An online brand sells drive parts to people who build small hoists, feeders and shutters. It needs a right-angle DC gear motor that lifts a load on a drum and leaves it where it stopped. The controller is a 24 V reversing bridge with two wires. Its current limit and cut-out can be set, and it can short the motor.

The customers' bracket has a 14 mm hole round the shaft and ends 25 mm from the shaft on the motor's side. It is symmetrical about the motor, so the output axis must cross the motor's axis. Returns come from parcels that were dropped, motors lifted by their leads, and mounting screws that were too long and jammed the works. The leads end in a keyed two-pole plug of 3.96 mm pitch.

This is a middle-priced product. The maker builds small motors and gearboxes. The volume pays for dedicated tools, but assembly is by hand with simple presses.

| Need | Target or limit |
|---|---|
| Torque | 1.3 N m rated, 2.0 N m peak, both ways |
| Speed at rated torque | 320 deg/s (53 rpm) |
| Payload | 6 kg on a drum of 20 mm radius |
| Side load | 60 N, 16.5 mm from the mounting face |
| Supply | 24 V, 26 W at rated torque |
| Duty at rated torque | 4 minutes in 10, room at 40 °C |
| Size with shaft, without leads | 145 x 65 x 75 mm |
| Mass | 800 g |
| Enclosure | IP50 |
| Shaft | 8 mm, 7 across a flat 19 long, tip 26 from the mounting face |
| Mounting | three M3 screws, evenly spaced on a 32 mm circle, entering 3.5 mm |
| Volume | 20,000 a year |

**Design reasoning**

**What the drum asks**

Six kilograms on a 20 mm radius ask 6 × 9.81 × 0.02 = 1.18 N m, so the rated 1.3 N m covers the payload. At 53 rpm that is 1.3 × 5.6 = 7.3 W out. With 26 W going in, about 19 W becomes heat, and that heat sets the duty.

The load must also stay put with the power off. A planetary or spur train with a bevel pair would waste less, but it runs backward under load and would hang it on a brake alone. A worm with a small lead angle also holds by friction, so I accept its losses.

**An output that crosses the motor's axis**

A worm wheel sits beside its worm, so a wheel on the output shaft would put that shaft off the motor's axis. The output therefore needs an intermediate axis.

I could take the whole 60:1 in the worm stage and gear across at 1:1. A 60-tooth wheel of module 0.8 has a 24 mm pitch radius and lies 28.8 mm from the worm. With the motor's 22.5 mm on the other side, the width comes to about 78 mm against a limit of 65. I split the ratio instead:

- The worm stage has one start on 30 teeth, 30:1.
- The spur stage has 18 teeth on 36, 2:1.

The output shaft also blocks the worm's path. The worm stops 8 mm short of the output axis, which leaves 1.5 mm to the output gear's hub and 1 mm to its circlip. The wheel must then lie on the motor's side, 13.6 mm along and 16.8 mm across from the output. Its rim clears the milled motor wall by 0.7 mm. Module 1 spur gears with the same teeth would push the wheel's axis to 21.1 mm and its rim to 34 mm, through a wall that ends at 30.

The output gear lies next to the cover, above the worm. Its teeth are 4.5 mm wide and pass at least 0.7 mm over the worm's crest.

**A worm that holds and a wheel that can be lowered in**

The worm's pitch diameter is 9.6 mm, so its lead angle is atan(0.8/9.6) = 4.8 degrees. It holds while friction stays above about 0.08. Warm grease or shaking can bring it below that, so the controller must short the stopped motor.

The worm is case-hardened 16MnCr5 with polished flanks, and the wheel is phosphor bronze. Only the wheel's top 2 mm wrap over the worm. Below that the throat runs straight, so the wheel can be turned down into mesh from above. A full throat would carry more but couldn't be fitted that way. I estimate 300 to 430 MPa of contact pressure at rated torque, still to be tested. That is near what tin bronze bears for long, so the wheel's life has to be worked out first.

**Motor, current and the blocked output**

A two-wire bridge suits a brushed motor. I estimate 47 % for the greased train, so the rotor must give 1.3/(60 × 0.47) = 0.046 N m.

Two ferrite arcs give about 0.42 T in the gap over a core 28 mm across and 30 long. That is 0.38 mWb a pole. Twelve coils of 44 turns in 0.315 mm wire would reach only about 291 deg/s at rated torque, 9 % short. Each coil therefore has 41 turns, in 0.335 mm wire that uses the room so gained and fills about half of the slot inside its liner. With 984 conductors the constant is 984 × 0.00038/2π = 0.0595 N m/A. Rated current is then 0.046/0.0595 plus about 0.3 A of idle current, or 1.07 A.

The winding has 2.8 ohms, so a stall would draw 24/2.8 = 8.6 A. The controller must limit current to 2 A and cut out after 20 s above 1.4 A. At 2 A the rotor gives 1.7 × 0.0595 = 0.101 N m, which is 2.85 N m at a blocked output. I size the gears for that:

- The tooth force is 2.85/0.0144 = 198 N.
- Bending in the pinion's teeth is 198/(4.5 × 0.8 × 0.31) = 177 MPa, or about 270 with the notch at their root. Hardened sintered steel commonly breaks at 600 or more.

**Bearings where the loads are**

The worm meshes 25 mm beyond the middle of the front ball bearing. At the current limit it takes 119 N along its axis and about 48 N sideways. The shaft's circlip groove, 4.8 mm across, then sees about 147 MPa. A notch factor near 3 makes that 440, over the 300 or so that C45 bears in endless rotating bending; rated torque gives about 200. The shaft's life at peak torque has to be worked out, and a stronger steel chosen if it is short. The front bearing is clamped so that it takes thrust both ways, and the rear one floats on a wave washer.

The output shaft runs in two bushes 27.5 mm apart. A boss 4 mm high on the cover lets the upper bush reach 2.3 mm past the mounting face, toward the side load, and it fits the bracket's 14 mm hole. With 60 N on the shaft and peak torque in the gear, that bush carries at most about 210 N, or 210/(8 × 7.5) = 3.5 MPa.

**Castings, powder and bar**

At 20,000 a year dies pay. The case and cover are zinc, which casts with 2 mm walls and little draft. Aluminium would be lighter, but the mass limit doesn't ask for it unless the brake proves too heavy. The bush and pin seats are milled together with the register between case and cover. Play and cutting errors can still put the two bushes 0.09 mm out of line lengthways and as much across.

The motor shields are cast in A380, and each has its spigot and bearing seat turned in one clamping. The spur gears are pressed from powder, because their hubs, key and keyway come free with the tool. Shafts, worm, adapter ring and tube are turned. The tube's wall is 2.5 mm: half a pole's flux through 2.5 × 46 mm is about 1.65 T, if it spreads that far along the tube. A 2 mm wall would reach 2 T.

Bearings, bushes, pins, the output gear's key, screws, magnets, brushes and the commutator are bought.

**Joining motor to gearbox**

An outside flange would add width. Two M3 screws go in from inside the case instead, with the driver passing through two holes in the end wall that rubber plugs then close. A 16 mm spigot centres the motor and a pin sets its angle.

**Screws, leads and parcels**

The mounting holes are blind, threaded 4.2 mm deep in bosses that stay at least 0.4 mm above the output gear. A long screw bottoms out before the teeth. Whether the 0.8 mm floor under the hole withstands a forced screw has to be worked out and tested. The leads leave through a grommet, and a cable tie behind it takes a pull before the solder joints do. The plug is keyed.

**Order of assembly**

1. The motor is built and closed with two through bolts, then magnetised.
2. It is screwed to the greased case and the driver holes are plugged.
3. Bush, pin and the lower shims go in, then the cluster of wheel and pinion with its upper shim, then the output shaft with its gear. All enter from above.
4. Four screws close the cover. The shims leave 0.2 mm of end play.

The gearbox is greased for life. Worn brushes mean a new motor.

**Check against the brief**

- Torque, 1.3 and 2.0 N m: to be tested, since both rest on the estimated 47 %. The current limit leaves room for the peak.
- Speed: not shown, with nothing to spare on an estimate, and to be tested. With about 1 V lost at the brushes, a cold motor gives (24 − 1 − 1.07 × 2.8)/(0.0595 × 60) = 5.60 rad/s, or 321 deg/s. That leaves no voltage for a brake coil in line with the motor. The warm motor, with more resistance and weaker magnets, has to be worked out too; if it is slow, the winding must change.
- Payload, 6 kg: 1.18 N m, within the rating and to be tested with it.
- Holding at rest: missed as a guarantee. The load may creep when the gearbox is warm or shaken. This is no safety brake. The rotor needs a spring-applied brake that grips when the power goes; how two wires free it and whether it fits in the 15.7 mm of length left have to be worked out. Neither this brake nor the thermal cut-out named under duty is in the model below yet, and both must be before release.
- Side load: met on mean pressure, 3.5 MPa in the upper bush, a composite type that bears about 140 when turning slowly. Wear at the bushes' edges, if they lie out of line, is to be tested.
- Supply, 26 W: to be tested. The estimate is 24 × 1.07 = 25.7 W, with the brushes' drop in it. That leaves 0.3 W for the brake's coil, so a miss is likely. The coil must hold the brake open on far less current than it takes to free it.
- Duty: to be tested. I expect 5 minutes in 10 in free air, and more on a metal bracket. Protection from an overlong run is missed: the motor has no thermal cut-out of its own. It needs one that stays open until the power is off and lets the brake grip, since an overlong run at 1.07 A never trips the controller; where it fits has to be worked out, and a test must set its temperature.
- Size: met without the brake, 129.3 x 58.6 x 66 mm against 145 x 65 x 75.
- Mass: not shown. It is about 720 g by estimate without the brake, which may add 80 g and so use up the 800 allowed. The brake's mass has to be worked out.
- IP50: to be tested. The joints are metal to metal, with seams of up to 0.2 mm round the brush plate.
- Shaft, mounting and plug: met. The shaft is 8 mm, 7 across a flat 19 long, with its tip at 26; the three M3 holes on 32 mm take 4.2 mm of screw for the 3.5 asked; the plug's pitch is 3.96 mm. The motor stands 5 mm above the mounting face, but only beyond 30 mm from the shaft, where the bracket has ended.
- Lead pull and parcel drops: to be tested.
- Price at 20,000 a year: not costed.

design.py (build123d, millimetres) builds the pieces and their assembly, and ends with product, the parts list, where each made piece names the folder of its shop programs. Its other words: bodies: what moves as one, the first standing still; joins: how the copies of a body hold; joints: a tree, each at 0 in the pose drawn; flexible: thin and springy; couples: gears, screws, belts and cables; springs: their two ends; cables: drawn only; order: each copy with the way it comes from, and how far; show: about six seconds of the product at work; stands: false if it is held, hung or bolted down; mounted: what a wall, door or bench holds; set: formed after fitting; in_place: wound, tied or threaded where it sits; yearly: how many are made in a year; spec: the ratings, loads, sizes and flows of such a product; lead: screwed in along its way; drives: what moves each axis; tools: tool points with their payload; tolerances: datums, sizes and fits that matter, by piece. Part 1 of 2:

FILE: design.py
"""Right-angle DC gear motor: brushed 24 V motor, worm stage 30:1, spur stage 2:1, die-cast box."""
import math

from build123d import *


# ---- Gearbox. Its pieces have their origin on the output axis, in the cover's face. ----
END_WALL, MOTOR_WALL = -20, 30  # x of the outer faces
LABEL_WALL, FAR_WALL = -36, 20  # y of the outer faces
BOX_DEPTH = 35
CORNER_R = 3
COVER_T = 2.5
AXIS_DROP = 17.5  # motor axis under the cover's face
NOSE_D, NOSE_H, NOSE_BORE = 12.5, 4, 8.5
MOUNT_PCD = 32  # three M3 holes
FLAT_HEAD_D, SINK_D = 5, 5.4  # M3 with the small countersunk head, flush
COVER_SCREW_L = 10
LABEL_L, LABEL_H, LABEL_T, LABEL_X, LABEL_DROP = 34, 18, 0.1, 7, 18.5
WALL, MOTOR_WALL_T, FLOOR_T = 2, 3, 2
OUTER_DRAFT, INNER_DRAFT, BOSS_DRAFT = 0.7, 1.1, 2  # zinc
STOCK = 0.3  # left on cast faces that are machined
ROOT_R = 0.5  # at the roots of cast walls, bosses and ribs
POST_R, POST_TAP, POST_DRILL = 3.1, 8.5, 10.3  # corner posts, depths from the rim
LIP_T, LIP_H, LIP_END = 1.3, 1.5, 10  # the cover's lips, milled to a register in the case's rim
LIP_PLAY, LIP_BAND = 0.05, 0.02  # a side; each lip and register face lies within this band of the bores
MOUNT_BOSS_D, MOUNT_DEPTH, MOUNT_DRILL, MOUNT_TAP = 6, 5.8, 5, 4.2  # blind, so that no screw reaches the gear
RIB_T, RIB_H = 1.5, 3
PILOT_D = 16  # the motor's spigot
MOTOR_SCREW_Y, MOTOR_SCREW_Z, MOTOR_SCREW_L = 9, 8, 8  # two M3, diagonally about the motor axis
DOWEL_AT, DOWEL_DEPTH = 11.5, 2.5  # a grooved pin in the adapter ring clocks the motor to the case
SEAT_TOOL_D, SEAT_END, SEAT_DROP = 8, 12, 29.5  # flat under their heads and beside the worm wheel
ACCESS_D, RECESS_D, RECESS_DEPTH = 6, 8.8, 1  # holes in the end wall that pass those screws on their driver, for flush plugs
BUNG_D, BUNG_GRIP, BUNG_BEAD_D, BUNG_L, BUNG_HEAD_D, BUNG_HEAD_T = 6.8, 1.5, 7.2, 2.6, 8.5, 0.7  # those plugs, squeezed 11 %
M3, M3_DRILL, M3_CLEAR, M3_HEAD_D = 3, 2.5, 3.4, 5.5
LEAD_IN, BUSH_LEAD_IN = 0.3, 0.5
PRESS, RUN, SLIP = 0.03, 0.03, 0.02  # on a shaft's diameter: over for a press fit, under for a running fit and a spigot

# ---- Gears ----
MODULE, PRESSURE_ANGLE, BACKLASH = 0.8, 20, 0.05  # thinning of each tooth
WHEEL_TEETH, PINION_TEETH, GEAR_TEETH = 30, 18, 36
WORM_PITCH_D, WORM_L, WORM_THREAD_L, WORM_HUB_D, WORM_BORE = 9.6, 18, 13, 7.4, 4.5  # one start, right hand
WORM_ROOT_GAP = 0.6  # width of the groove's floor
WHEEL_W, WHEEL_TOP, WHEEL_RIM_D = 5, 2, 26  # its upper face stands so far over the worm's axis
GEAR_W, GEAR_HUB_D, GEAR_HUB_L = 4.5, 13, 5.5  # its teeth pass clear over the worm when it rests on its circlip
PINION_W, PINION_HUB_D, PINION_HUB_L, PINION_BORE, PINION_BUSH_L = 9.4, 9, 5.3, 5.5, 4
WORM_PRESS = 0.016  # interference; it holds about 6 kN
WHEEL_BOND = 0.05  # play of the keyed wheel on its hub, filled with retaining compound, so that the bore for the bushes keeps its size
KEY_W, KEY_R, KEYWAY_R = 2, 5.2, 5.4  # the pinion's own key
KEY_L, KEY_SEAT, KEY_WAY = 8, 1.2, 1  # the output gear's key, DIN 6885 A 2 x 2: length, depths in shaft and hub
PIN_D, PIN_L, PIN_TOP, PIN_BOSS_D = 4, 30, -1.6, 8
PIN_GROUND_D, PIN_TIGHT_D, PINION_BUSH_BORE = 3.985, 3.96, 4.02  # the pin is f7; its hole in the case; the bushes in their H7 seat, with 0.01 to 0.08 of play
SHIM_T, END_PLAY = 0.5, 0.2  # DIN 988; the play is set with shims of 0.3 to 0.7
GREASE_L, GREASE_W, GREASE_AT, GREASE_GAP = 15, 20, (16.5, 4.5), 0.3  # the pack under the worm

# ---- Output shaft ----
SHAFT_D, SHAFT_H, FLAT_ACROSS, FLAT_L, TIP_CHAMFER = 8, 26, 7, 19, 0.4
OUTPUT_ANGLE = -15  # of the flat, from the label wall
COLLAR_D, COLLAR_T, JOURNAL_D, JOURNAL_L = 10, 1, 6, 6.3
CLIP8_GROOVE, CLIP8_SLOT, CLIP8_T = 7.6, 0.9, 0.8  # DIN 471
CLIP8_GAP = 0.2  # for the scatter of the sintered gear's length
BUSH_OD = 10
UPPER_BUSH_L, UPPER_FLANGE_D, UPPER_FLANGE_T, UPPER_SEAT = 7.5, 15, 1, -4.2
UPPER_LEAD_IN = 1  # the seat's chamfer clears the bend of the rolled bush's flange, ISO 3547
LOWER_BUSH_L, LOWER_FLANGE_D, LOWER_FLANGE_T, LOWER_SEAT = 6, 14, 2, -28
BUSH_BOSS_D = 14

# ---- Motor. Its pieces are built along z; stations are measured from the box's motor wall. ----
RING_D, RING_T = 43, 5.5
SHIELD_D, FRONT_LIP = 44.5, 2.3
TUBE_D, TUBE_L = 45, 53.5
BAND_L, STEP_D, REAR_L = 7, 42, 12  # the rear shield's two steps
EAR_W, EAR_OUT, EAR_R, EAR_ROUND, EAR_END = 14, 21.6, 22, 4.5, 11.7  # the brush plate's ears in the shield's slots
BRUSH_ANGLE = 50  # of the brushes, above the far side
BOLT_PCD = 34  # ring screws upright, through bolts level
TAG_L, TAG_ARC, TAG_GAP = 7.5, 70, 0.5  # the motor's own label, from the far side upward
LEAD_D = 1.8
TUBE_BORE, REGISTER_D, REGISTER_L = 40, 41.4, 4.5  # the wall carries the magnets' flux under 1.7 T
RING_BORE, RING_SPIGOT_L, RING_SCREW_L = 12, 2.5, 12
RING_SEAT_D, RING_RELIEF = 29, 0.4  # the ring seats on the case alone; beyond, it stands clear of the cover's edge
BEARING_BORE, BEARING_D, BEARING_W, INNER_RING_D, OUTER_RING_BORE, BALL_D, BEARING_CORNER = 5, 16, 5, 8.5, 12.8, 2.8, 0.3  # front: 625
REAR_BEARING_BORE, REAR_BEARING_D, REAR_INNER_RING_D, REAR_OUTER_RING_BORE, REAR_BALL_D, REAR_BEARING_CORNER = 4, 13, 6.9, 10, 2.4, 0.2  # 624, as wide
JOURNAL_PRESS = 0.005  # both journals are k5; both seats are H7, and the rear ring floats in its seat
FRONT_SEAT_AT, BEARING_NIP = 1, 0.04  # the front bearing lies so deep in its shield, and the adapter ring's nose clamps it
HUB_D, HUB_LIP, REAR_HUB_D = 20, 1.5, 17  # bearing hubs of the shields
FRONT_SPIGOT_L, SPIGOT_BORE = 3.2, 37.4
LUG_D, LUG_H, SHORT_LUG_H, LUG_LEAD_IN = 6.6, 13, 11, 0.8  # the short lugs stand before the magnets, the long ones catch the through bolts
LUG_SPAN = 39.6  # over the lugs' backs, which enter the tube's bore
RELIEF_ID, RELIEF_OD, RELIEF_DEPTH = 19.6, 28.6, 0.5  # in the front shield, over the motor screws' tips
REAR_SPIGOT_L, REAR_WALL, REAR_BOSS_L, SLOT_FLOOR = 4, 1.8, 6, 16.5
AL_OUTER_DRAFT, AL_INNER_DRAFT, PLASTIC_DRAFT = 2, 2.5, 0.5
SHUT_DRAFT = 3  # on the flanks of slots, notch and ears, along which the halves of their dies shut
PAD_W, PAD_R, NOTCH_W, NOTCH_L = 11, 23.4, 7, 4.5  # way out for the leads
GROMMET_IN, GROMMET_OUT, GROMMET_LIP, GROMMET_LIP_T = 17.5, 23, 1, 1.2
GROMMET_OVER = 0.45  # squeezed away at each side by the notch and in front by the tube
TIE_W, TIE_T, TIE_HEAD_L, TIE_HEAD_W, TIE_HEAD_H = 2.5, 1, 5, 4.7, 3.6  # cable tie, the leads' pull relief
CLOCK_PIN_D, CLOCK_PIN_L, CLOCK_PIN_AT, CLOCK_NOTCH_W, CLOCK_ANGLE = 2, 4, 1.5, 2.1, -65  # between each shield and the tube, underneath
BOLT_L = 60
WAVE_OD, WAVE_ID, WAVE_T, WAVE_H = 12.6, 10, 0.2, 0.8  # wave washer and its flat washer
MAGNET_L, MAGNET_ARC, AIR_GAP, GLUE_GAP = 34, 120, 0.5, 0.03
CLIP_WIRE, CLIP_LEG, CLIP_BOW, CLIP_SPREAD = 0.8, 20, 8, 0.2
ROTOR_COLLAR_D, CORE_BORE, COMMUTATOR_BORE, WORM_TIP, CENTRE_DEPTH = 8, 7, 6, -22, 1.6  # each part on the rotor shaft has a shoulder of its own
CLIP5_GROOVE, CLIP5_SLOT, CLIP5_T = 4.8, 0.7, 0.6  # DIN 471
CORE_D, CORE_AT, LAMINATIONS, LAMINATION_T = 28, 22, 60, 0.5  # the die stacks by height, to half a sheet
PEGS, PEG_R, PEG_D, PEG_H = 3, 5.2, 1.2, 0.25  # half-shears that interlock the sheets
SLOTS, SLOT_ROOT_R, SLOT_TOP_R, TOOTH_W, SLOT_MOUTH, SLOT_CORNER_R, LINER_T = 12, 6.2, 12.9, 1.8, 1.6, 0.4, 0.2
STAR_D, STAR_T, STAR_HUB_D, STAR_HUB_L, STAR_GRIP = 27.4, 1.2, 10.2, 6.5, 2.5  # end insulators
STACK_GAP = 0.5  # between the rear insulator and the commutator, for the scatter of the core's height
END_TURN_L, TAIL_T = 5, 0.5
COMMUTATOR_D, COMMUTATOR_L, BAR_T, BAR_GAP, HOOK_R, HOOK_W, HOOK_T, HOOK_AT = 12, 11.5, 1.2, 0.4, 7.6, 1.2, 0.5, 1
PLATE_D, PLATE_T, PLATE_HOLE, EAR_T, EAR_PLAY = 29, 1.5, 14, 2.3, 0.1
EAR_GAP = 0.2  # to the tube's end, which must seat on the shield
FENCE_T, FENCE_H = 1, 2  # ribs beside the guides
BRUSH_W, BRUSH_H, BRUSH_L, BRUSH_PLAY, BRUSH_WEAR = 4, 5, 8, 0.1, 3
BRAID_D, BRAID_AT, BRAID_SLOT = 0.8, 12.6, 1.2  # the braid leaves the brush through a slot in the guide
HOLD_AT, HOLD_D, HOLD_DEPTH, HELD_BACK = 12.5, 1.2, 1.5, 1  # a wire through the plate holds each brush back until it is over the commutator
GUIDE_T, GUIDE_BEND_R, GUIDE_FROM, GUIDE_WALL_L = 0.4, 0.4, 7, 6.9  # a worn brush is still guided over 4 mm
SOLDER_AT, SOLDER_W, SOLDER_SPAN, SOLDER_PITCH, SOLDER_HOLE = 16, 2.6, 11, 8.4, 1  # the guide's two tags
EYELET_D, EYELET_WALL, EYELET_ROLL, EYELET_HOLE = 2.5, 0.3, 3.8, 2.6  # a semi-tubular rivet, rolled over outside
EYELET_HEAD, EYELET_HEAD_H, EYELET_HOLLOW = 3.8, 1.2, 1  # its round head, inside, and the depth of its blind bore
EYELET_SINK, EYELET_SINK_D = 0.4, 4.2  # its rim lies under the ear's face, where no bracket or clamp touches it
SPRING_D, SPRING_WIRE, SPRING_COILS, SPRING_FREE = 3.5, 0.25, 7, 12  # 1.1 N on a new brush, 0.67 N on a worn one
CAPACITOR_D, CAPACITOR_T, CAPACITOR_AT = 5, 2.4, 11.5
PLUG_L, PLUG_W, PLUG_H, PLUG_PITCH = 13, 7.9, 6.5, 3.96  # JST VH, two poles
PLUG_AT = (138, -20, 0)

# ---- Worked out ----
AXIS_Z = TUBE_D / 2
FACE_Z = AXIS_Z + AXIS_DROP
BOX_L, BOX_W = MOTOR_WALL - END_WALL, FAR_WALL - LABEL_WALL
BOX_MIDDLE = ((END_WALL + MOTOR_WALL) / 2, (LABEL_WALL + FAR_WALL) / 2)
CORNERS = [(x, y) for x in (END_WALL + CORNER_R, MOTOR_WALL - CORNER_R) for y in (LABEL_WALL + CORNER_R, FAR_WALL - CORNER_R)]
SINK_DEPTH = (SINK_D - M3_CLEAR) / 2
FLOOR_Z = FLOOR_T - BOX_DEPTH
SEAT_T = MOTOR_WALL_T - STOCK
RIM_X, RIM_Y = (END_WALL + WALL - STOCK, MOTOR_WALL - SEAT_T), (LABEL_WALL + WALL - STOCK, FAR_WALL - WALL + STOCK)  # the register's faces
RIM_L, RIM_W, RIM_MIDDLE, RIM_DEPTH = RIM_X[1] - RIM_X[0], RIM_Y[1] - RIM_Y[0], (sum(RIM_X) / 2, sum(RIM_Y) / 2), LIP_H + 0.3
MOTOR_SCREWS = [(s * MOTOR_SCREW_Y, s * MOTOR_SCREW_Z) for s in (1, -1)]
WORM_LEAD = math.pi * MODULE
WORM_TIP_D, WORM_ROOT_D = WORM_PITCH_D + 2 * MODULE, WORM_PITCH_D - 2.5 * MODULE
LEAD_ANGLE = math.degrees(math.atan(MODULE / WORM_PITCH_D))
WHEEL_R = MODULE * WHEEL_TEETH / 2
WHEEL_LEAD = 2 * math.pi * WHEEL_R / math.tan(math.radians(LEAD_ANGLE))
WORM_CENTRES = WORM_PITCH_D / 2 + WHEEL_R
HOB_R, THROAT_R = WORM_PITCH_D / 2 + 1.25 * MODULE, WORM_PITCH_D / 2 - MODULE
PIN_Y = -WORM_CENTRES
PIN_X = math.sqrt((MODULE * (PINION_TEETH + GEAR_TEETH) / 2) ** 2 - PIN_Y**2)
SPUR_RATIO = GEAR_TEETH / PINION_TEETH
WHEEL_FOOT = WHEEL_TOP - WHEEL_W
PINION_Z = -AXIS_DROP + WHEEL_TOP  # where the pinion's teeth end and the wheel begins
PIN_SEAT = PINION_Z - PINION_HUB_L - SHIM_T
PIN_CAP = PINION_Z + PINION_W + SHIM_T + END_PLAY
PIN_HOLE_TOP, PIN_HOLE_FOOT = PIN_TOP + 0.4, PIN_TOP - PIN_L
COLLAR_Z = UPPER_SEAT - UPPER_FLANGE_T - END_PLAY
GEAR_Z = COLLAR_Z - COLLAR_T
CLIP8_Z = GEAR_Z - GEAR_W - GEAR_HUB_L - CLIP8_GAP
KEY_Z = GEAR_Z - (GEAR_W + GEAR_HUB_L) / 2
SHOULDER_Z = LOWER_SEAT + LOWER_FLANGE_T + SHIM_T
UPPER_BORE_END = UPPER_SEAT + UPPER_BUSH_L - UPPER_FLANGE_T + 0.5
LOWER_BORE_END = LOWER_SEAT - LOWER_BUSH_L + LOWER_FLANGE_T - 0.5
FLAT_AT = FLAT_ACROSS - SHAFT_D / 2
TUBE_AT = RING_T + FRONT_LIP
REAR_AT = TUBE_AT + TUBE_L
SPIGOT_D = REGISTER_D - 2 * SLIP
REGISTER_STEP = (REGISTER_D - TUBE_BORE) / 2
REAR_FLOOR = REAR_L - REAR_WALL
REAR_BORE_END = REAR_FLOOR + BEARING_W + WAVE_T + WAVE_H
RING_NOSE_L, FRONT_SEAT_END = FRONT_SEAT_AT + BEARING_NIP, FRONT_SEAT_AT + BEARING_W
FRONT_BEARING_AT, REAR_BEARING_AT = RING_T + FRONT_SEAT_AT, REAR_AT + REAR_FLOOR
CORE_L = LAMINATIONS * LAMINATION_T
LINER_L = CORE_L + 2 * STAR_T
COMMUTATOR_AT = CORE_AT + CORE_L + STAR_HUB_L + STACK_GAP
PLATE_Z = REAR_FLOOR - PLATE_T
BRUSH_Z = PLATE_Z - (BRUSH_H + BRUSH_PLAY) / 2
GUIDE_W, GUIDE_H = BRUSH_W + BRUSH_PLAY, BRUSH_H + BRUSH_PLAY  # inside
EAR_FACE = EAR_OUT - BRUSH_Z * math.tan(math.radians(PLASTIC_DRAFT))  # at the eyelet
GUIDE_END = EAR_FACE - EAR_T
BRAID_SLOT_END = BRAID_AT + HELD_BACK
SPRING_AT = COMMUTATOR_D / 2 + BRUSH_L
EYELET_HEAD_R = EYELET_HEAD**2 / (8 * EYELET_HEAD_H) + EYELET_HEAD_H / 2
SPRING_SEAT = math.sqrt(EYELET_HEAD_R**2 - (SPRING_D / 2 - SPRING_WIRE) ** 2) - EYELET_HEAD_R + EYELET_HEAD_H  # the end coil's height on that head
SPRING_L = GUIDE_END - GUIDE_T - SPRING_SEAT - SPRING_AT
GAP_HALF = math.radians(90 - MAGNET_ARC / 2)
CLIP_R = TUBE_BORE / 2 - GLUE_GAP - CLIP_WIRE / 2
CLIP_HALF = GAP_HALF - (CLIP_WIRE / 2 - CLIP_SPREAD) / CLIP_R
TIE_AT = GROMMET_IN - GROMMET_LIP_T - TIE_HEAD_W / 2 - 0.5
# Each coil commutates as its axis passes the poles, so the motor runs alike both ways.
COMMUTATOR_ANGLE = (BRUSH_ANGLE - 90 - 180 / SLOTS) % (360 / SLOTS)
# The teeth stand in mesh for any angle of the output.
CENTRE_LINE = math.degrees(math.atan2(PIN_Y, PIN_X))
PINION_ANGLE = CENTRE_LINE + 180 + 180 / PINION_TEETH + (CENTRE_LINE - OUTPUT_ANGLE) * SPUR_RATIO
WORM_ANGLE = (180 - 360 * (PIN_X + WHEEL_R * math.radians(90 - PINION_ANGLE) - MOTOR_WALL - WORM_TIP) / WORM_LEAD) % 360

UP = (Align.CENTER, Align.CENTER, Align.MIN)
DOWN = (Align.CENTER, Align.CENTER, Align.MAX)


def slope(angle):
    return math.tan(math.radians(angle))


def half_section(*corners):
    """A turned outline from (diameter, z) or (diameter, z, radius) corners, to be revolved about z."""
    with BuildSketch(Plane.XZ) as section:
        with BuildLine():
            Polyline([(d / 2, z) for d, z, *_ in corners], close=True)
        make_face()
        for d, z, radius in (corner for corner in corners if len(corner) == 3):
            fillet(section.vertices().sort_by_distance((d / 2, z))[0], radius)
    return section.sketch


def taper_pin(d, start, end, angle):
    """A boss or cored hole along z: d across at start, narrowing toward end."""
    with BuildPart() as pin:
        revolve(half_section((0, start), (d, start), (d - 2 * abs(end - start) * slope(angle), end), (0, end)), Axis.Z)
    return pin.part


def filleted_boss(d, start, end, angle):
    """A boss along z with a fillet at its root; its foot lies in the wall."""
    foot, foot_d = start - math.copysign(ROOT_R, end - start), d + 2.2 * ROOT_R
    with BuildPart() as boss:
        revolve(half_section((0, foot), (foot_d, foot), (foot_d, start), (d, start, ROOT_R), (d - 2 * abs(end - start) * slope(angle), end), (0, end)), Axis.Z)
    return boss.part


def bore_tool(d, start, end, lead_in=LEAD_IN):
    """A flat-ended bore along z, with a chamfer at its mouth."""
    way = math.copysign(1, end - start)
    with BuildPart() as tool:
        revolve(half_section((0, start - way), (d + 2 * lead_in, start - way), (d + 2 * lead_in, start), (d, start + way * lead_in), (d, end), (0, end)), Axis.Z)
    return tool.part


def sink_tool(depth, under=0):
    """Clearance hole and countersink for an M3 screw whose head lies so far under z = 0."""
    with BuildPart() as tool:
        revolve(half_section((0, 0), (SINK_D + 2 * under, 0), (M3_CLEAR, -SINK_DEPTH - under), (0, -SINK_DEPTH - under)), Axis.Z)
        Cylinder(M3_CLEAR / 2, depth, align=DOWN)
    return tool.part


def gear_outline(teeth):
    """Involute teeth, one of them on +x."""
    pitch_r = MODULE * teeth / 2
    base_r, tip_r, root_r = pitch_r * math.cos(math.radians(PRESSURE_ANGLE)), pitch_r + MODULE, pitch_r - 1.25 * MODULE

    def involute(r):
        angle = math.acos(min(base_r / r, 1))
        return math.tan(angle) - angle

    def at(r, middle, side):
        angle = middle + side * ((WORM_LEAD / 2 - BACKLASH) / (2 * pitch_r) + involute(pitch_r) - involute(r))
        return r * math.cos(angle), r * math.sin(angle)

    start_r = max(base_r, root_r)
    radii = [start_r + (tip_r - start_r) * share for share in (0, 0.1, 0.3, 0.6, 1)]
    step = 2 * math.pi / teeth
    with BuildSketch() as outline:
        with BuildLine():
            for middle in (k * step for k in range(teeth)):
                for side in (-1, 1):
                    Spline([at(r, middle, side) for r in radii])
                    if start_r > root_r:
                        Line(at(root_r, middle, side), at(start_r, middle, side))
                ThreePointArc(at(tip_r, middle, -1), at(tip_r, middle, 0), at(tip_r, middle, 1))
                ThreePointArc(at(root_r, middle, 1), at(root_r, middle + step / 2, 0), at(root_r, middle + step, -1))
        make_face()
    return outline.sketch


# ================================ Gearbox ================================
def case_outside(top):
    """The case's skin. The motor wall is formed by a slide and stands square."""
    with BuildPart() as skin:
        with Locations((*BOX_MIDDLE, -BOX_DEPTH)):
            Box(BOX_L, BOX_W, BOX_DEPTH + top, align=UP)
        draft(skin.faces().filter_by(Plane.XY, reverse=True).sort_by(Axis.X)[:3], Plane.XY.offset(-COVER_T), -OUTER_DRAFT)
        fillet(skin.edges().filter_by(lambda edge: abs(edge.tangent_at().Z) > 0.9), CORNER_R)
        fillet(skin.faces().sort_by(Axis.Z)[0].edges(), 1)
    return skin.part


def case_room(top):
    """The hollow of the case, without its bosses and ribs."""
    with BuildPart() as room:
        with BuildSketch(Plane.XY.offset(top)) as plan:
            with Locations((END_WALL + WALL, LABEL_WALL + WALL)):
                Rectangle(BOX_L - WALL - MOTOR_WALL_T, BOX_W - 2 * WALL, align=Align.MIN)
            with Locations(*CORNERS):
                Circle(POST_R, mode=Mode.SUBTRACT)
            fillet(plan.vertices(), 1)
        extrude(amount=FLOOR_Z - top, taper=INNER_DRAFT)
        fillet(room.faces().sort_by(Axis.Z)[0].edges(), ROOT_R)
    return room.part


def floor_rib(length):
    """Along y, with fillets at its root"""
    half, foot = RIB_T / 2, RIB_T / 2 + 1.1 * ROOT_R
    side = [(foot, -ROOT_R), (foot, 0), (half, 0), (half - RIB_H * slope(BOSS_DRAFT), RIB_H)]
    with BuildPart() as rib:
        with BuildSketch(Plane.XZ) as section:
            Polygon(side + [(-x, z) for x, z in side[::-1]], align=None)
            fillet(section.vertices().sort_by_distance((0, 0))[:2], ROOT_R)
        extrude(amount=length / 2, both=True)
    return rib.part


def gear_case_casting():
    top = STOCK - COVER_T
    with BuildPart() as casting:
        add(case_outside(top))
        add(case_room(top), mode=Mode.SUBTRACT)
        for (x, y), d, seat in (((0, 0), BUSH_BOSS_D, LOWER_SEAT), ((PIN_X, PIN_Y), PIN_BOSS_D, PIN_SEAT)):  # bosses for bush and pin
            with Locations((x, y)):
                add(filleted_boss(d + 2 * (seat + STOCK - FLOOR_Z) * slope(BOSS_DRAFT), FLOOR_Z, seat + STOCK, BOSS_DRAFT))
            with Locations((x, BOX_MIDDLE[1], FLOOR_Z)):  # a cross of ribs through each
                add(floor_rib(BOX_W - WALL))
            with Locations((BOX_MIDDLE[0], y, FLOOR_Z)):
                add(floor_rib(BOX_L - WALL), rotation=(0, 0, 90))
        add(taper_pin(BUSH_OD - 2 * STOCK, LOWER_SEAT + STOCK, LOWER_BORE_END + STOCK, BOSS_DRAFT), mode=Mode.SUBTRACT)
        with Locations((PIN_X, PIN_Y)):
            add(taper_pin(PIN_D - 2 * STOCK, PIN_SEAT + STOCK, PIN_HOLE_FOOT + STOCK, BOSS_DRAFT), mode=Mode.SUBTRACT)
        with Locations(*CORNERS):
            add(taper_pin(M3_DRILL - STOCK, top, top - POST_TAP, BOSS_DRAFT), mode=Mode.SUBTRACT)
        add([case_side_cores(1), case_side_cores(-1)], mode=Mode.SUBTRACT)
    return casting.part


def case_side_cores(side):
    """What the slides form: the motor's pilot hole (side 1) and the two driver holes (side -1)."""
    wall = Plane((MOTOR_WALL if side > 0 else END_WALL, 0, -AXIS_DROP), x_dir=(0, 1, 0), z_dir=(1, 0, 0))
    with BuildPart() as cores:
        with Locations(wall):
            if side > 0:
                add(taper_pin(PILOT_D - 2 * STOCK, 0, -MOTOR_WALL_T - 1, BOSS_DRAFT))
            else:
                with Locations(*MOTOR_SCREWS):
                    add(taper_pin(RECESS_D, 0, RECESS_DEPTH, BOSS_DRAFT))
                    add(taper_pin(ACCESS_D + 0.1, RECESS_DEPTH, WALL + 1, BOSS_DRAFT))
    return cores.part


def make_gear_case():
    motor_face = Plane((MOTOR_WALL, 0, -AXIS_DROP), x_dir=(0, 1, 0), z_dir=(1, 0, 0))
    with BuildPart() as case:
        add(gear_case_casting())
        split(bisect_by=Plane.XY.offset(-COVER_T), keep=Keep.BOTTOM)
        with Locations((0, 0, LOWER_SEAT)):  # spot faces
            Cylinder(BUSH_BOSS_D / 2 + 0.5, 1, align=UP, mode=Mode.SUBTRACT)
        with Locations((PIN_X, PIN_Y, PIN_SEAT)):
            Cylinder(PIN_BOSS_D / 2 + 0.5, 1, align=UP, mode=Mode.SUBTRACT)
        add(bore_tool(BUSH_OD, LOWER_SEAT, LOWER_BORE_END, BUSH_LEAD_IN), mode=Mode.SUBTRACT)
        with Locations((PIN_X, PIN_Y)):
            add(bore_tool(PIN_TIGHT_D, PIN_SEAT, PIN_HOLE_FOOT), mode=Mode.SUBTRACT)
        with BuildSketch(Plane.XY.offset(-SEAT_DROP)):  # flat inside the motor wall
            with Locations((RIM_X[1] - SEAT_TOOL_D / 2, (LABEL_WALL + LIP_END + SEAT_END) / 2)):
                SlotCenterToCenter(SEAT_END - LABEL_WALL - LIP_END, SEAT_TOOL_D, rotation=90)
        extrude(amount=SEAT_DROP, mode=Mode.SUBTRACT)
        with BuildSketch(Plane.XY.offset(-COVER_T)):  # register on the other three walls
            with Locations((RIM_X[0] + SEAT_TOOL_D / 2, BOX_MIDDLE[1])):
                SlotCenterToCenter(BOX_W - 2 * LIP_END, SEAT_TOOL_D, rotation=90)
            with Locations(BOX_MIDDLE):
                with GridLocations(0, RIM_W - SEAT_TOOL_D, 1, 2):
                    SlotCenterToCenter(BOX_L - 2 * LIP_END, SEAT_TOOL_D)
        extrude(amount=-RIM_DEPTH, mode=Mode.SUBTRACT)
        with Locations(*[(x, y, -COVER_T) for x, y in CORNERS]):
            add(bore_tool(M3, 0, -POST_TAP, 0.2), mode=Mode.SUBTRACT)
            Cylinder(M3_DRILL / 2, POST_DRILL, align=DOWN, mode=Mode.SUBTRACT)
        with Locations(motor_face):
            add(bore_tool(PILOT_D, 0, -MOTOR_WALL_T - 1), mode=Mode.SUBTRACT)
            with Locations(*MOTOR_SCREWS):
                Cylinder(M3_CLEAR / 2, MOTOR_WALL_T + 1, align=DOWN, mode=Mode.SUBTRACT)
            with Locations((DOWEL_AT, 0)):
                add(bore_tool(CLOCK_NOTCH_W, 0, -MOTOR_WALL_T - 1), mode=Mode.SUBTRACT)
    return case.part


def cover_casting():
    with BuildPart() as casting:
        with BuildSketch(Plane.XY.offset(-COVER_T)):
            with Locations(BOX_MIDDLE):
                RectangleRounded(BOX_L, BOX_W, CORNER_R)
        extrude(amount=COVER_T, taper=1)
        fillet(casting.faces().sort_by(Axis.Z)[-1].edges(), 0.2)
        add(taper_pin(NOSE_D, 0, NOSE_H, BOSS_DRAFT))
        fillet(casting.edges().filter_by(GeomType.CIRCLE).filter_by(lambda edge: edge.radius > NOSE_BORE / 2), 0.3)
        with BuildSketch(Plane.XY.offset(-COVER_T)):  # locating lips
            with Locations(RIM_MIDDLE):
                with GridLocations(RIM_L - LIP_T + STOCK, 0, 2, 1):
                    Rectangle(LIP_T + STOCK, BOX_W - 2 * LIP_END - 2)
                with GridLocations(0, RIM_W - LIP_T + STOCK, 1, 2):
                    Rectangle(BOX_L - 2 * LIP_END - 2, LIP_T + STOCK)
        extrude(amount=-LIP_H, taper=BOSS_DRAFT)
        add(filleted_boss(BUSH_BOSS_D, -COVER_T, UPPER_SEAT - STOCK, BOSS_DRAFT))  # inner bosses
        with Locations((PIN_X, PIN_Y)):
            add(filleted_boss(PIN_BOSS_D, -COVER_T, PIN_CAP - STOCK, BOSS_DRAFT))
            add(taper_pin(PIN_D - 2 * STOCK, PIN_CAP - STOCK, PIN_HOLE_TOP - STOCK, BOSS_DRAFT), mode=Mode.SUBTRACT)
        with PolarLocations(MOUNT_PCD / 2, 3):
            add(filleted_boss(MOUNT_BOSS_D, -COVER_T, -MOUNT_DEPTH, BOSS_DRAFT))
            add(cover_mount_core(), mode=Mode.SUBTRACT)
        add(cover_bush_core(), mode=Mode.SUBTRACT)
        with Locations(*CORNERS):
            add(sink_tool(COVER_T), mode=Mode.SUBTRACT)
    return casting.part


def cover_mount_core():
    return taper_pin(M3_DRILL - STOCK, 0, STOCK - MOUNT_DRILL, BOSS_DRAFT)


def cover_bush_core():
    """The cored seat of the upper bush, and the shaft's way through the nose."""
    foot, end = UPPER_SEAT - STOCK, UPPER_BORE_END - STOCK
    seat_d = BUSH_OD - 2 * STOCK
    with BuildPart() as core:
        revolve(half_section((0, foot), (seat_d, foot), (seat_d - 2 * (end - foot) * slope(BOSS_DRAFT), end),
                             (NOSE_BORE + 0.1, end), (NOSE_BORE, NOSE_H), (0, NOSE_H)), Axis.Z)
    return core.part


def make_cover():
    with BuildPart() as cover:
        add(cover_casting())
        with Locations((0, 0, UPPER_SEAT)):  # spot faces
            Cylinder(BUSH_BOSS_D / 2 + 0.5, 1, align=DOWN, mode=Mode.SUBTRACT)
        with Locations((PIN_X, PIN_Y, PIN_CAP)):
            Cylinder(PIN_BOSS_D / 2 + 0.5, 1, align=DOWN, mode=Mode.SUBTRACT)
        add(bore_tool(BUSH_OD, UPPER_SEAT, UPPER_BORE_END, UPPER_LEAD_IN), mode=Mode.SUBTRACT)
        with Locations((PIN_X, PIN_Y)):
            add(bore_tool(PIN_D, PIN_CAP, PIN_HOLE_TOP), mode=Mode.SUBTRACT)
        with BuildSketch(Plane.XY.offset(-COVER_T)):  # the lips' outer faces
            with Locations(RIM_MIDDLE):
                Rectangle(BOX_L, BOX_W)
                Rectangle(RIM_L - 2 * LIP_PLAY, RIM_W - 2 * LIP_PLAY, mode=Mode.SUBTRACT)
        extrude(amount=-2 * LIP_H, mode=Mode.SUBTRACT)
        crests = cover.edges().filter_by(GeomType.LINE).filter_by_position(Axis.Z, -COVER_T - LIP_H - 0.01, -COVER_T - LIP_H + 0.01)
        chamfer([crests.sort_by(axis)[end] for axis in (Axis.X, Axis.Y) for end in (0, -1)], LEAD_IN)
        with PolarLocations(MOUNT_PCD / 2, 3):
            Cylinder(M3 / 2, MOUNT_TAP, align=DOWN, mode=Mode.SUBTRACT)
            Cylinder(M3_DRILL / 2, MOUNT_DRILL, align=DOWN, mode=Mode.SUBTRACT)
    return cover.part


def make_hole_plug():
    with BuildPart() as plug:  # as moulded; the bead comes out behind the wall
        revolve(half_section((0, BUNG_HEAD_T), (BUNG_HEAD_D, BUNG_HEAD_T, LEAD_IN), (BUNG_HEAD_D, 0), (BUNG_D, 0), (BUNG_D, -BUNG_GRIP), (BUNG_BEAD_D, -BUNG_GRIP - 0.2),
                             (ACCESS_D - 0.5, -BUNG_L), (0, -BUNG_L)), Axis.Z)
    return plug.part


def make_gear_grease():
    """3 g: it is spread on the worm, all teeth and the shims, and the rest is packed under the worm; drawn as one pack"""
    with BuildPart() as grease:
        with Locations((*GREASE_AT, FLOOR_Z)):
            Box(GREASE_L, GREASE_W, -AXIS_DROP + WHEEL_FOOT - GREASE_GAP - FLOOR_Z, align=UP)
        fillet(grease.edges().filter_by(Axis.Z), 3)
        with Locations((0, 0, -AXIS_DROP)):
            Cylinder(WORM_TIP_D / 2 + GREASE_GAP, 2 * MOTOR_WALL, rotation=(0, 90, 0), mode=Mode.SUBTRACT)
        with Locations((PIN_X, 0, FLOOR_Z), Location((0, 0, FLOOR_Z), (0, 0, 90))):
            add(floor_rib(BOX_W), mode=Mode.SUBTRACT)
    return grease.part


def make_output_shaft():
    """The gear slides on: the key carries its torque, and it lies between collar and circlip."""
    run_d, seat_d, journal_d = SHAFT_D - RUN, SHAFT_D - SLIP, JOURNAL_D - RUN
    foot = SHOULDER_Z - JOURNAL_L
    with BuildPart() as shaft:
        revolve(half_section((0, SHAFT_H), (run_d - 2 * TIP_CHAMFER, SHAFT_H), (run_d, SHAFT_H - TIP_CHAMFER), (run_d, COLLAR_Z),
                             (COLLAR_D, COLLAR_Z), (COLLAR_D, GEAR_Z), (seat_d, GEAR_Z), (seat_d, CLIP8_Z),
                             (CLIP8_GROOVE, CLIP8_Z), (CLIP8_GROOVE, CLIP8_Z - CLIP8_SLOT), (run_d, CLIP8_Z - CLIP8_SLOT),
                             (run_d, SHOULDER_Z + LEAD_IN), (run_d - 2 * LEAD_IN, SHOULDER_Z), (journal_d, SHOULDER_Z),
                             (journal_d, foot + TIP_CHAMFER), (journal_d - 2 * TIP_CHAMFER, foot), (0, foot)), Axis.Z)
        with Locations((0, -FLAT_AT, SHAFT_H)):
            Box(COLLAR_D, COLLAR_D, FLAT_L, align=(Align.CENTER, Align.MAX, Align.MAX), mode=Mode.SUBTRACT)
        with Locations((0, KEY_SEAT - SHAFT_D / 2, KEY_Z)):
            add(make_gear_key(), mode=Mode.SUBTRACT)
    return shaft.part


def gear_bore_outline(d):
    with BuildSketch() as bore:
        Circle(d / 2)
        RectangleRounded(KEY_W + RUN, SHAFT_D / 2 + KEY_WAY, 0.2, align=(Align.CENTER, Align.MAX))
    return bore.sketch


def make_output_gear():
    with BuildPart() as gear:
        extrude(gear_outline(GEAR_TEETH), amount=GEAR_W, dir=(0, 0, -1))
        add(filleted_boss(GEAR_HUB_D, -GEAR_W, -GEAR_W - GEAR_HUB_L, 0))
        extrude(gear_bore_outline(SHAFT_D), amount=GEAR_W + GEAR_HUB_L, dir=(0, 0, -1), mode=Mode.SUBTRACT)
        add(taper_pin(SHAFT_D + 2 * LEAD_IN, 0, -LEAD_IN, 45), mode=Mode.SUBTRACT)
    return gear.part


def pinion_hub_outline():
    with BuildSketch() as hub:
        Circle((PINION_HUB_D - WHEEL_BOND) / 2)
        Rectangle(KEY_R, KEY_W - RUN, align=(Align.MIN, Align.CENTER))
    return hub.sketch


def make_pinion():
    with BuildPart() as pinion:
        extrude(gear_outline(PINION_TEETH), amount=PINION_W, dir=(0, 0, 1))
        extrude(pinion_hub_outline(), amount=PINION_HUB_L, dir=(0, 0, -1))
        Hole(PINION_BORE / 2)
        chamfer(pinion.edges().filter_by(GeomType.CIRCLE).filter_by(lambda edge: edge.radius < PIN_D), LEAD_IN)
    return pinion.part


def wheel_gap(z):
    """The tooth gap on +x that a hob of the worm's size generates at height z. Under the worm's axis it runs out at the lead angle."""
    twist, z = 2 * math.pi * min(z, 0) / WHEEL_LEAD, max(z, 0)
    pitch_r, tip, foot = WORM_PITCH_D / 2, math.sqrt(HOB_R**2 - z**2), THROAT_R - LEAD_IN

    def cut(side, y, corner=False):
        """Where the hob's flank, y from its axis, cuts the wheel; its corner cuts the root."""
        r = math.hypot(y, z)
        x = side * ((WORM_LEAD / 2 + BACKLASH) / 2 - (r - pitch_r) * slope(PRESSURE_ANGLE)) + MODULE / 2 * math.atan2(z, y)
        lean = side * slope(PRESSURE_ANGLE) * y / r + MODULE / 2 * z / r**2
        along = 0 if corner else (y - pitch_r) / lean
        radius, angle = math.hypot(along, WORM_CENTRES - y), math.atan2(along, WORM_CENTRES - y) + (x - along) / WHEEL_R + twist
        return radius * math.cos(angle), radius * math.sin(angle)

    flanks = [[cut(side, tip, corner=True), *[cut(side, tip + (foot - tip) * k / 5) for k in range(6)]] for side in (-1, 1)]
    with BuildSketch() as gap:
        with BuildLine():
            for flank in flanks:
                Spline(flank)
            for end in (0, -1):
                Line(flanks[0][end], flanks[1][end])
        make_face()
    return gap.sketch


def make_worm_wheel():
    """Half-throated: the hob is fed in from below and stops at the worm's level. The upper part wraps the worm and bears along
    lines of 2 mm on two teeth (300 MPa at the rated torque, 430 on one); the lower part lets the wheel be lowered into mesh"""
    with BuildPart() as gap:
        loft([Pos(0, 0, z) * wheel_gap(z) for z in (WHEEL_FOOT - 0.1 + (WHEEL_W + 0.2) * k / 8 for k in range(9))])
    with BuildPart() as wheel:
        with BuildSketch(Plane.XZ):
            with Locations((0, WHEEL_FOOT)):
                Rectangle(WHEEL_RIM_D / 2, WHEEL_W, align=Align.MIN)
            with Locations((WORM_CENTRES, -WHEEL_W / 2)):
                SlotCenterToCenter(WHEEL_W, 2 * THROAT_R, rotation=90, mode=Mode.SUBTRACT)
        revolve(axis=Axis.Z)
        with PolarLocations(0, WHEEL_TEETH, start_angle=180 / WHEEL_TEETH):
            add(gap.part, mode=Mode.SUBTRACT)
        add(bore_tool(PINION_HUB_D, WHEEL_TOP, -WHEEL_W), mode=Mode.SUBTRACT)
        Box(KEYWAY_R, KEY_W, 2 * WHEEL_W, align=(Align.MIN, Align.CENTER, Align.CENTER), mode=Mode.SUBTRACT)
    return wheel.part


def make_worm():
    """Its flanks are polished after hardening"""
    depth = (WORM_TIP_D - WORM_ROOT_D) / 2
    over = 0.2
    mouth = WORM_ROOT_GAP + 2 * (depth + over) * slope(PRESSURE_ANGLE)
    with BuildPart() as turn:  # one turn of the groove
        with BuildLine():
            Helix(WORM_LEAD, WORM_LEAD, WORM_PITCH_D / 2)
        sweep(half_section((WORM_ROOT_D, -WORM_ROOT_GAP / 2), (WORM_TIP_D + 2 * over, -mouth / 2),
                           (WORM_TIP_D + 2 * over, mouth / 2), (WORM_ROOT_D, WORM_ROOT_GAP / 2)), is_frenet=True)
    with BuildPart() as worm:
        revolve(half_section((WORM_BORE, 0), (WORM_TIP_D - 2 * MODULE, 0), (WORM_TIP_D, MODULE), (WORM_TIP_D, WORM_THREAD_L),
                             (WORM_HUB_D, WORM_THREAD_L), (WORM_HUB_D, WORM_L), (WORM_BORE + 2 * LEAD_IN, WORM_L), (WORM_BORE, WORM_L - LEAD_IN)), Axis.Z)
        for k in range(-1, math.ceil(WORM_THREAD_L / WORM_LEAD)):
            with Locations((0, 0, k * WORM_LEAD)):
                add(turn.part, mode=Mode.SUBTRACT)
    return worm.part


# ================================ Motor ================================
def make_adapter_ring():
    pilot_d, nose_d, nose_end = PILOT_D - SLIP, BEARING_D - SLIP, RING_T + RING_NOSE_L
    with BuildPart() as ring:
        revolve(half_section((RING_BORE, -RING_SPIGOT_L), (pilot_d - 2 * LEAD_IN, -RING_SPIGOT_L), (pilot_d, LEAD_IN - RING_SPIGOT_L), (pilot_d, 0),
                             (RING_SEAT_D - 2 * RING_RELIEF, 0), (RING_SEAT_D, RING_RELIEF), (RING_D - 2 * LEAD_IN, RING_RELIEF), (RING_D, RING_RELIEF + LEAD_IN),
                             (RING_D, RING_T - LEAD_IN), (RING_D - 2 * LEAD_IN, RING_T),
                             (nose_d, RING_T), (nose_d, nose_end - LEAD_IN), (nose_d - 2 * LEAD_IN, nose_end), (RING_BORE, nose_end)), Axis.Z)
        with Locations(*MOTOR_SCREWS):
            add(bore_tool(M3, 0, RING_T, 0.2), mode=Mode.SUBTRACT)
        with Locations((DOWEL_AT, 0)):
            add(bore_tool(CLOCK_PIN_D, 0, DOWEL_DEPTH, 0.2), mode=Mode.SUBTRACT)
        with Locations(*[Location((0, side * BOLT_PCD / 2, 0), (180, 0, 0)) for side in (1, -1)]):
            add(sink_tool(RING_T, RING_RELIEF), mode=Mode.SUBTRACT)
    return ring.part


def clock_pin_place(z):
    """A clocking pin's inner end, so far along the motor's axis, with its own z pointing outward."""
    return Rot(0, 0, CLOCK_ANGLE) * Location((TUBE_D / 2 - 0.1 - CLOCK_PIN_L, 0, z), (0, 90, 0))


FRONT_PIN, REAR_PIN = clock_pin_place(FRONT_LIP + CLOCK_PIN_AT), Rot(0, 0, -BRUSH_ANGLE) * clock_pin_place(-CLOCK_PIN_AT)  # each on its shield


def front_shield_casting():
    rim, seat_end = FRONT_LIP + FRONT_SPIGOT_L, FRONT_SEAT_END
    hub_end = seat_end + HUB_LIP
    outer, inner = 2 * slope(AL_OUTER_DRAFT), 2 * slope(AL_INNER_DRAFT)  # on a diameter
    spigot_d, seat_d = SPIGOT_D + 2 * STOCK, BEARING_D - 2 * STOCK
    with BuildPart() as casting:
        revolve(half_section((seat_d, -STOCK), (RELIEF_ID - 0.5, -STOCK), (RELIEF_ID, RELIEF_DEPTH, ROOT_R), (RELIEF_OD, RELIEF_DEPTH, ROOT_R), (RELIEF_OD + 0.5, -STOCK),
                             (SHIELD_D - outer * (FRONT_LIP + 2 * STOCK), -STOCK), (SHIELD_D, FRONT_LIP + STOCK),
                             (spigot_d + outer * FRONT_SPIGOT_L, FRONT_LIP + STOCK), (spigot_d, rim), (SPIGOT_BORE, rim),
                             (SPIGOT_BORE - inner * FRONT_SPIGOT_L, FRONT_LIP, ROOT_R), (HUB_D + inner * (hub_end - FRONT_LIP), FRONT_LIP, ROOT_R), (HUB_D, hub_end),
                             (RING_BORE, hub_end), (RING_BORE + inner * (HUB_LIP + STOCK), seat_end - STOCK),
                             (seat_d - inner * seat_end, seat_end - STOCK)), Axis.Z)
        for angle, height in ((0, LUG_H), (90, SHORT_LUG_H)):  # lugs for the screws, by which the lathe holds it too
            with PolarLocations(BOLT_PCD / 2, 2, start_angle=angle):
                add(filleted_boss(LUG_D, FRONT_LIP, height, AL_OUTER_DRAFT))
        revolve(half_section((LUG_SPAN, rim), (TUBE_D, rim), (TUBE_D, LUG_H), (LUG_SPAN - outer * (LUG_H - rim), LUG_H)), Axis.Z, mode=Mode.SUBTRACT)
    return casting.part


def make_front_shield():
    rim = FRONT_LIP + FRONT_SPIGOT_L
    with BuildPart() as shield:
        add(front_shield_casting())
        split(bisect_by=Plane.XY, keep=Keep.TOP)
        revolve(half_section((SPIGOT_D, FRONT_LIP), (TUBE_D, FRONT_LIP), (TUBE_D, rim), (SPIGOT_D - 2 * LEAD_IN, rim), (SPIGOT_D, rim - LEAD_IN)), Axis.Z, mode=Mode.SUBTRACT)
        add(bore_tool(BEARING_D, 0, FRONT_SEAT_END), mode=Mode.SUBTRACT)
        with PolarLocations(BOLT_PCD / 2, 2):  # for the through bolts, with a funnel
            add(bore_tool(M3, LUG_H, 0, LUG_LEAD_IN), mode=Mode.SUBTRACT)
        with PolarLocations(BOLT_PCD / 2, 2, start_angle=90):  # for the ring screws
            add(bore_tool(M3, 0, SHORT_LUG_H), mode=Mode.SUBTRACT)
        with Locations(FRONT_PIN):
            Cylinder(CLOCK_PIN_D / 2, CLOCK_PIN_L + 1, align=UP, mode=Mode.SUBTRACT)
    return shield.part


def make_motor_tube():
    with BuildPart() as tube:
        revolve(half_section((REGISTER_D + 2 * LEAD_IN, 0), (TUBE_D - 2 * LEAD_IN, 0), (TUBE_D, LEAD_IN), (TUBE_D, TUBE_L - LEAD_IN), (TUBE_D - 2 * LEAD_IN, TUBE_L),
                             (REGISTER_D + 2 * LEAD_IN, TUBE_L), (REGISTER_D, TUBE_L - LEAD_IN), (REGISTER_D, TUBE_L - REGISTER_L),
                             (TUBE_BORE, TUBE_L - REGISTER_L - REGISTER_STEP), (TUBE_BORE, REGISTER_L + REGISTER_STEP), (REGISTER_D, REGISTER_L), (REGISTER_D, LEAD_IN)), Axis.Z)
        with Locations((TUBE_D / 2, 0, 0), (TUBE_D / 2, 0, TUBE_L)):  # notches for the clocking pins
            Box(2 * CLOCK_PIN_L, CLOCK_NOTCH_W, 2 * (CLOCK_PIN_AT + CLOCK_PIN_D / 2 + LEAD_IN), mode=Mode.SUBTRACT)
    return tube.part


def rear_shield_outside():
    """The rear shield's skin, from the tube's end back; the brushes lie on x, the leads leave at -y."""
    outer = 2 * slope(AL_OUTER_DRAFT)
    with BuildPart() as skin:
        revolve(half_section((0, -STOCK), (SHIELD_D, -STOCK), (SHIELD_D - outer * BAND_L, BAND_L), (STEP_D, BAND_L), (STEP_D - outer * (REAR_L - BAND_L), REAR_L),
                             (REAR_HUB_D, REAR_L), (REAR_HUB_D - outer * REAR_BOSS_L, REAR_L + REAR_BOSS_L), (0, REAR_L + REAR_BOSS_L)), Axis.Z)
        fillet(skin.edges().filter_by(GeomType.CIRCLE).filter_by_position(Axis.Z, BAND_L - 0.1, BAND_L + 0.1), 0.4)
        fillet(skin.edges().filter_by(GeomType.CIRCLE).filter_by_position(Axis.Z, REAR_L - 0.1, REAR_L + REAR_BOSS_L + 0.1), 0.8)
        with BuildSketch(Plane.XY.offset(-STOCK)) as pad:  # pad round the leads' way out
            with Locations((0, -SLOT_FLOOR)):
                Rectangle(PAD_W, PAD_R, align=(Align.CENTER, Align.MAX))
            Circle(PAD_R, mode=Mode.INTERSECT)
            fillet(pad.vertices().group_by(Axis.Y)[0], 0.8)
        extrude(amount=BAND_L + STOCK + 0.5, taper=AL_OUTER_DRAFT)
    return skin.part


def rear_shield_gaps():
    """The slots and the notch, as blocks that run on outward through the shield's skin."""
    front, lean = -REAR_SPIGOT_L, 2 * slope(SHUT_DRAFT)
    with BuildPart() as gaps:
        with BuildSketch(Plane.XY.offset(front)):  # slots for the brush plate's ears
            with GridLocations(2 * SLOT_FLOOR + EAR_W, 0, 2, 1):
                Rectangle(EAR_W + lean * (REAR_FLOOR - front), EAR_W + lean * REAR_SPIGOT_L)
        extrude(amount=REAR_L - front, taper=SHUT_DRAFT)
        with BuildSketch(Plane.XY.offset(front)):  # notch for the grommet
            with Locations((0, -STEP_D / 2)):
                Rectangle(NOTCH_W + lean * (NOTCH_L - front), PAD_W)
        extrude(amount=NOTCH_L - front, taper=SHUT_DRAFT)
    return gaps.part

def rear_shield_casting():
    outer, inner = 2 * slope(AL_OUTER_DRAFT), 2 * slope(AL_INNER_DRAFT)
    spigot_d, seat_d, front = SPIGOT_D + 2 * STOCK, REAR_BEARING_D - 2 * STOCK, -REAR_SPIGOT_L
    with BuildPart() as casting:
        add(rear_shield_outside())
        add(taper_pin(spigot_d + outer * REAR_SPIGOT_L, -STOCK, front, AL_OUTER_DRAFT))
        revolve(half_section((0, front), (SPIGOT_BORE, front), (SPIGOT_BORE - inner * (REAR_FLOOR - front), REAR_FLOOR, ROOT_R), (seat_d, REAR_FLOOR),
                             (seat_d - inner * (REAR_BORE_END - REAR_FLOOR), REAR_BORE_END - STOCK),
                             (WAVE_ID, REAR_BORE_END - STOCK), (WAVE_ID - 1, REAR_BORE_END + 0.2), (0, REAR_BORE_END + 0.2)), Axis.Z, mode=Mode.SUBTRACT)
        add(rear_shield_gaps(), mode=Mode.SUBTRACT)
        with PolarLocations(BOLT_PCD / 2, 2, start_angle=-BRUSH_ANGLE):  # cored ways of the through bolts
            add(taper_pin(M3_CLEAR + 2 * (REAR_L - SINK_DEPTH - front) * slope(1), front, REAR_L - SINK_DEPTH, 1), mode=Mode.SUBTRACT)
            with Locations((0, 0, REAR_L)):
                add(sink_tool(SINK_DEPTH), mode=Mode.SUBTRACT)
    return casting.part


def make_rear_shield():
    front = -REAR_SPIGOT_L
    with BuildPart() as shield:
        add(rear_shield_casting())
        revolve(half_section((SPIGOT_D, 0), (2 * PAD_R + 1, 0), (2 * PAD_R + 1, front), (SPIGOT_D - 2 * LEAD_IN, front), (SPIGOT_D, front + LEAD_IN)), Axis.Z, mode=Mode.SUBTRACT)
        add(bore_tool(REAR_BEARING_D, REAR_FLOOR, REAR_BORE_END), mode=Mode.SUBTRACT)
        with Locations(REAR_PIN):
            Cylinder(CLOCK_PIN_D / 2, 2 * CLOCK_PIN_L, mode=Mode.SUBTRACT)
    return shield.part


def make_rotor_shaft():
    front_d, rear_d, seat_d, seat_end = BEARING_BORE + JOURNAL_PRESS, REAR_BEARING_BORE + JOURNAL_PRESS, WORM_BORE + WORM_PRESS, WORM_TIP + WORM_L
    collar_from, end, groove = FRONT_BEARING_AT + BEARING_W, REAR_BEARING_AT + BEARING_W, FRONT_BEARING_AT - CLIP5_SLOT
    centre_d, edge = 2 * CENTRE_DEPTH * slope(30), REAR_BEARING_CORNER
    with BuildPart() as shaft:  # knurled under core and commutator
        revolve(half_section((0, WORM_TIP + CENTRE_DEPTH), (centre_d, WORM_TIP), (seat_d - 2 * LEAD_IN, WORM_TIP), (seat_d, WORM_TIP + LEAD_IN), (seat_d, seat_end), (front_d, seat_end),
                             (front_d, groove), (CLIP5_GROOVE, groove), (CLIP5_GROOVE, FRONT_BEARING_AT), (front_d, FRONT_BEARING_AT),
                             (front_d, collar_from), (ROTOR_COLLAR_D - 2 * edge, collar_from), (ROTOR_COLLAR_D, collar_from + edge), (ROTOR_COLLAR_D, CORE_AT),
                             (CORE_BORE, CORE_AT), (CORE_BORE, COMMUTATOR_AT - edge), (CORE_BORE - 2 * edge, COMMUTATOR_AT),
                             (COMMUTATOR_BORE, COMMUTATOR_AT), (COMMUTATOR_BORE, REAR_BEARING_AT - edge), (COMMUTATOR_BORE - 2 * edge, REAR_BEARING_AT),
                             (rear_d, REAR_BEARING_AT), (rear_d, end - LEAD_IN), (rear_d - 2 * LEAD_IN, end),
                             (centre_d, end), (0, end - CENTRE_DEPTH)), Axis.Z)
    return shaft.part


def slot_corners(mouth_to=None):
    """One winding slot on +x, between parallel teeth: (x, y, corner radius), with its mouth if that is asked for."""
    half = math.pi / SLOTS

    def flank(x):
        return x * math.tan(half) - TOOTH_W / 2 / math.cos(half)

    shoulder = SLOT_TOP_R - 0.7
    side = [(SLOT_ROOT_R, flank(SLOT_ROOT_R), SLOT_CORNER_R), (shoulder, flank(shoulder), SLOT_CORNER_R), (SLOT_TOP_R, SLOT_MOUTH / 2, 0)]
    if mouth_to:
        side.append((mouth_to, SLOT_MOUTH / 2, 0))
    return [(x, -y, r) for x, y, r in side] + side[::-1]


def slot_outline(inset=0.0, mouth_to=None):
    with BuildSketch() as slot:
        Polygon([(x, y) for x, y, _ in slot_corners(mouth_to)], align=None)
        fillet(slot.vertices().filter_by(lambda v: v.X < SLOT_TOP_R - 0.01), SLOT_CORNER_R)
        if inset:
            offset(amount=-inset, kind=Kind.INTERSECTION)
    return slot.sketch


def core_outline(d):
    with BuildSketch() as outline:
        Circle(d / 2)
        with PolarLocations(0, SLOTS, start_angle=180 / SLOTS):
            add(slot_outline(mouth_to=CORE_D / 2 + 0.3), mode=Mode.SUBTRACT)
    return outline.sketch


def make_lamination():
    with BuildPart() as lamination:
        extrude(core_outline(CORE_D), amount=LAMINATION_T, dir=(0, 0, 1))
        Hole((CORE_BORE - PRESS) / 2)
        with PolarLocations(PEG_R, PEGS):  # each peg is pushed into the next sheet's pit as the die blanks it
            Cylinder(PEG_D / 2, LAMINATION_T + PEG_H, align=UP)
            Cylinder(PEG_D / 2, PEG_H, align=UP, mode=Mode.SUBTRACT)
    return lamination.part


def insulator_star(seat_d):
    bore_d = seat_d - PRESS
    with BuildPart() as star:
        extrude(core_outline(STAR_D), amount=STAR_T, dir=(0, 0, 1))
        add(taper_pin(STAR_HUB_D, STAR_T, STAR_HUB_L, PLASTIC_DRAFT))
        revolve(half_section((0, 0), (bore_d + 2 * LEAD_IN, 0), (bore_d, LEAD_IN), (bore_d, STAR_GRIP),  # it grips at the star and opens beyond
                             (bore_d + 2 * (STAR_HUB_L - STAR_GRIP) * slope(1), STAR_HUB_L), (0, STAR_HUB_L)), Axis.Z, mode=Mode.SUBTRACT)
    return star.part


def make_end_insulator():
    """In front of the core, on the shaft's collar; its own pegs enter the first sheet's pits and clock it."""
    with BuildPart() as star:
        add(insulator_star(ROTOR_COLLAR_D))
        with PolarLocations(PEG_R, PEGS):
            Cylinder((PEG_D - 0.1) / 2, PEG_H - 0.05, align=DOWN)
    return star.part


def make_rear_insulator():
    """Behind the core; the last sheet's pegs clock it."""
    with BuildPart() as star:
        add(insulator_star(CORE_BORE))
        with PolarLocations(PEG_R, PEGS):
            Cylinder((PEG_D + 0.1) / 2, PEG_H + 0.05, align=UP, mode=Mode.SUBTRACT)
    return star.part


def make_slot_liner():
    """Polyester laminate, creased to the slot's walls and under the teeth's tips; it runs on through both end insulators"""
    with BuildPart() as liner:
        with BuildSketch():
            add(slot_outline())
            add(slot_outline(LINER_T), mode=Mode.SUBTRACT)
            with Locations((SLOT_TOP_R, 0)):
                Rectangle(4 * LINER_T, SLOT_MOUTH, mode=Mode.SUBTRACT)
        extrude(amount=LINER_L)
    return liner.part
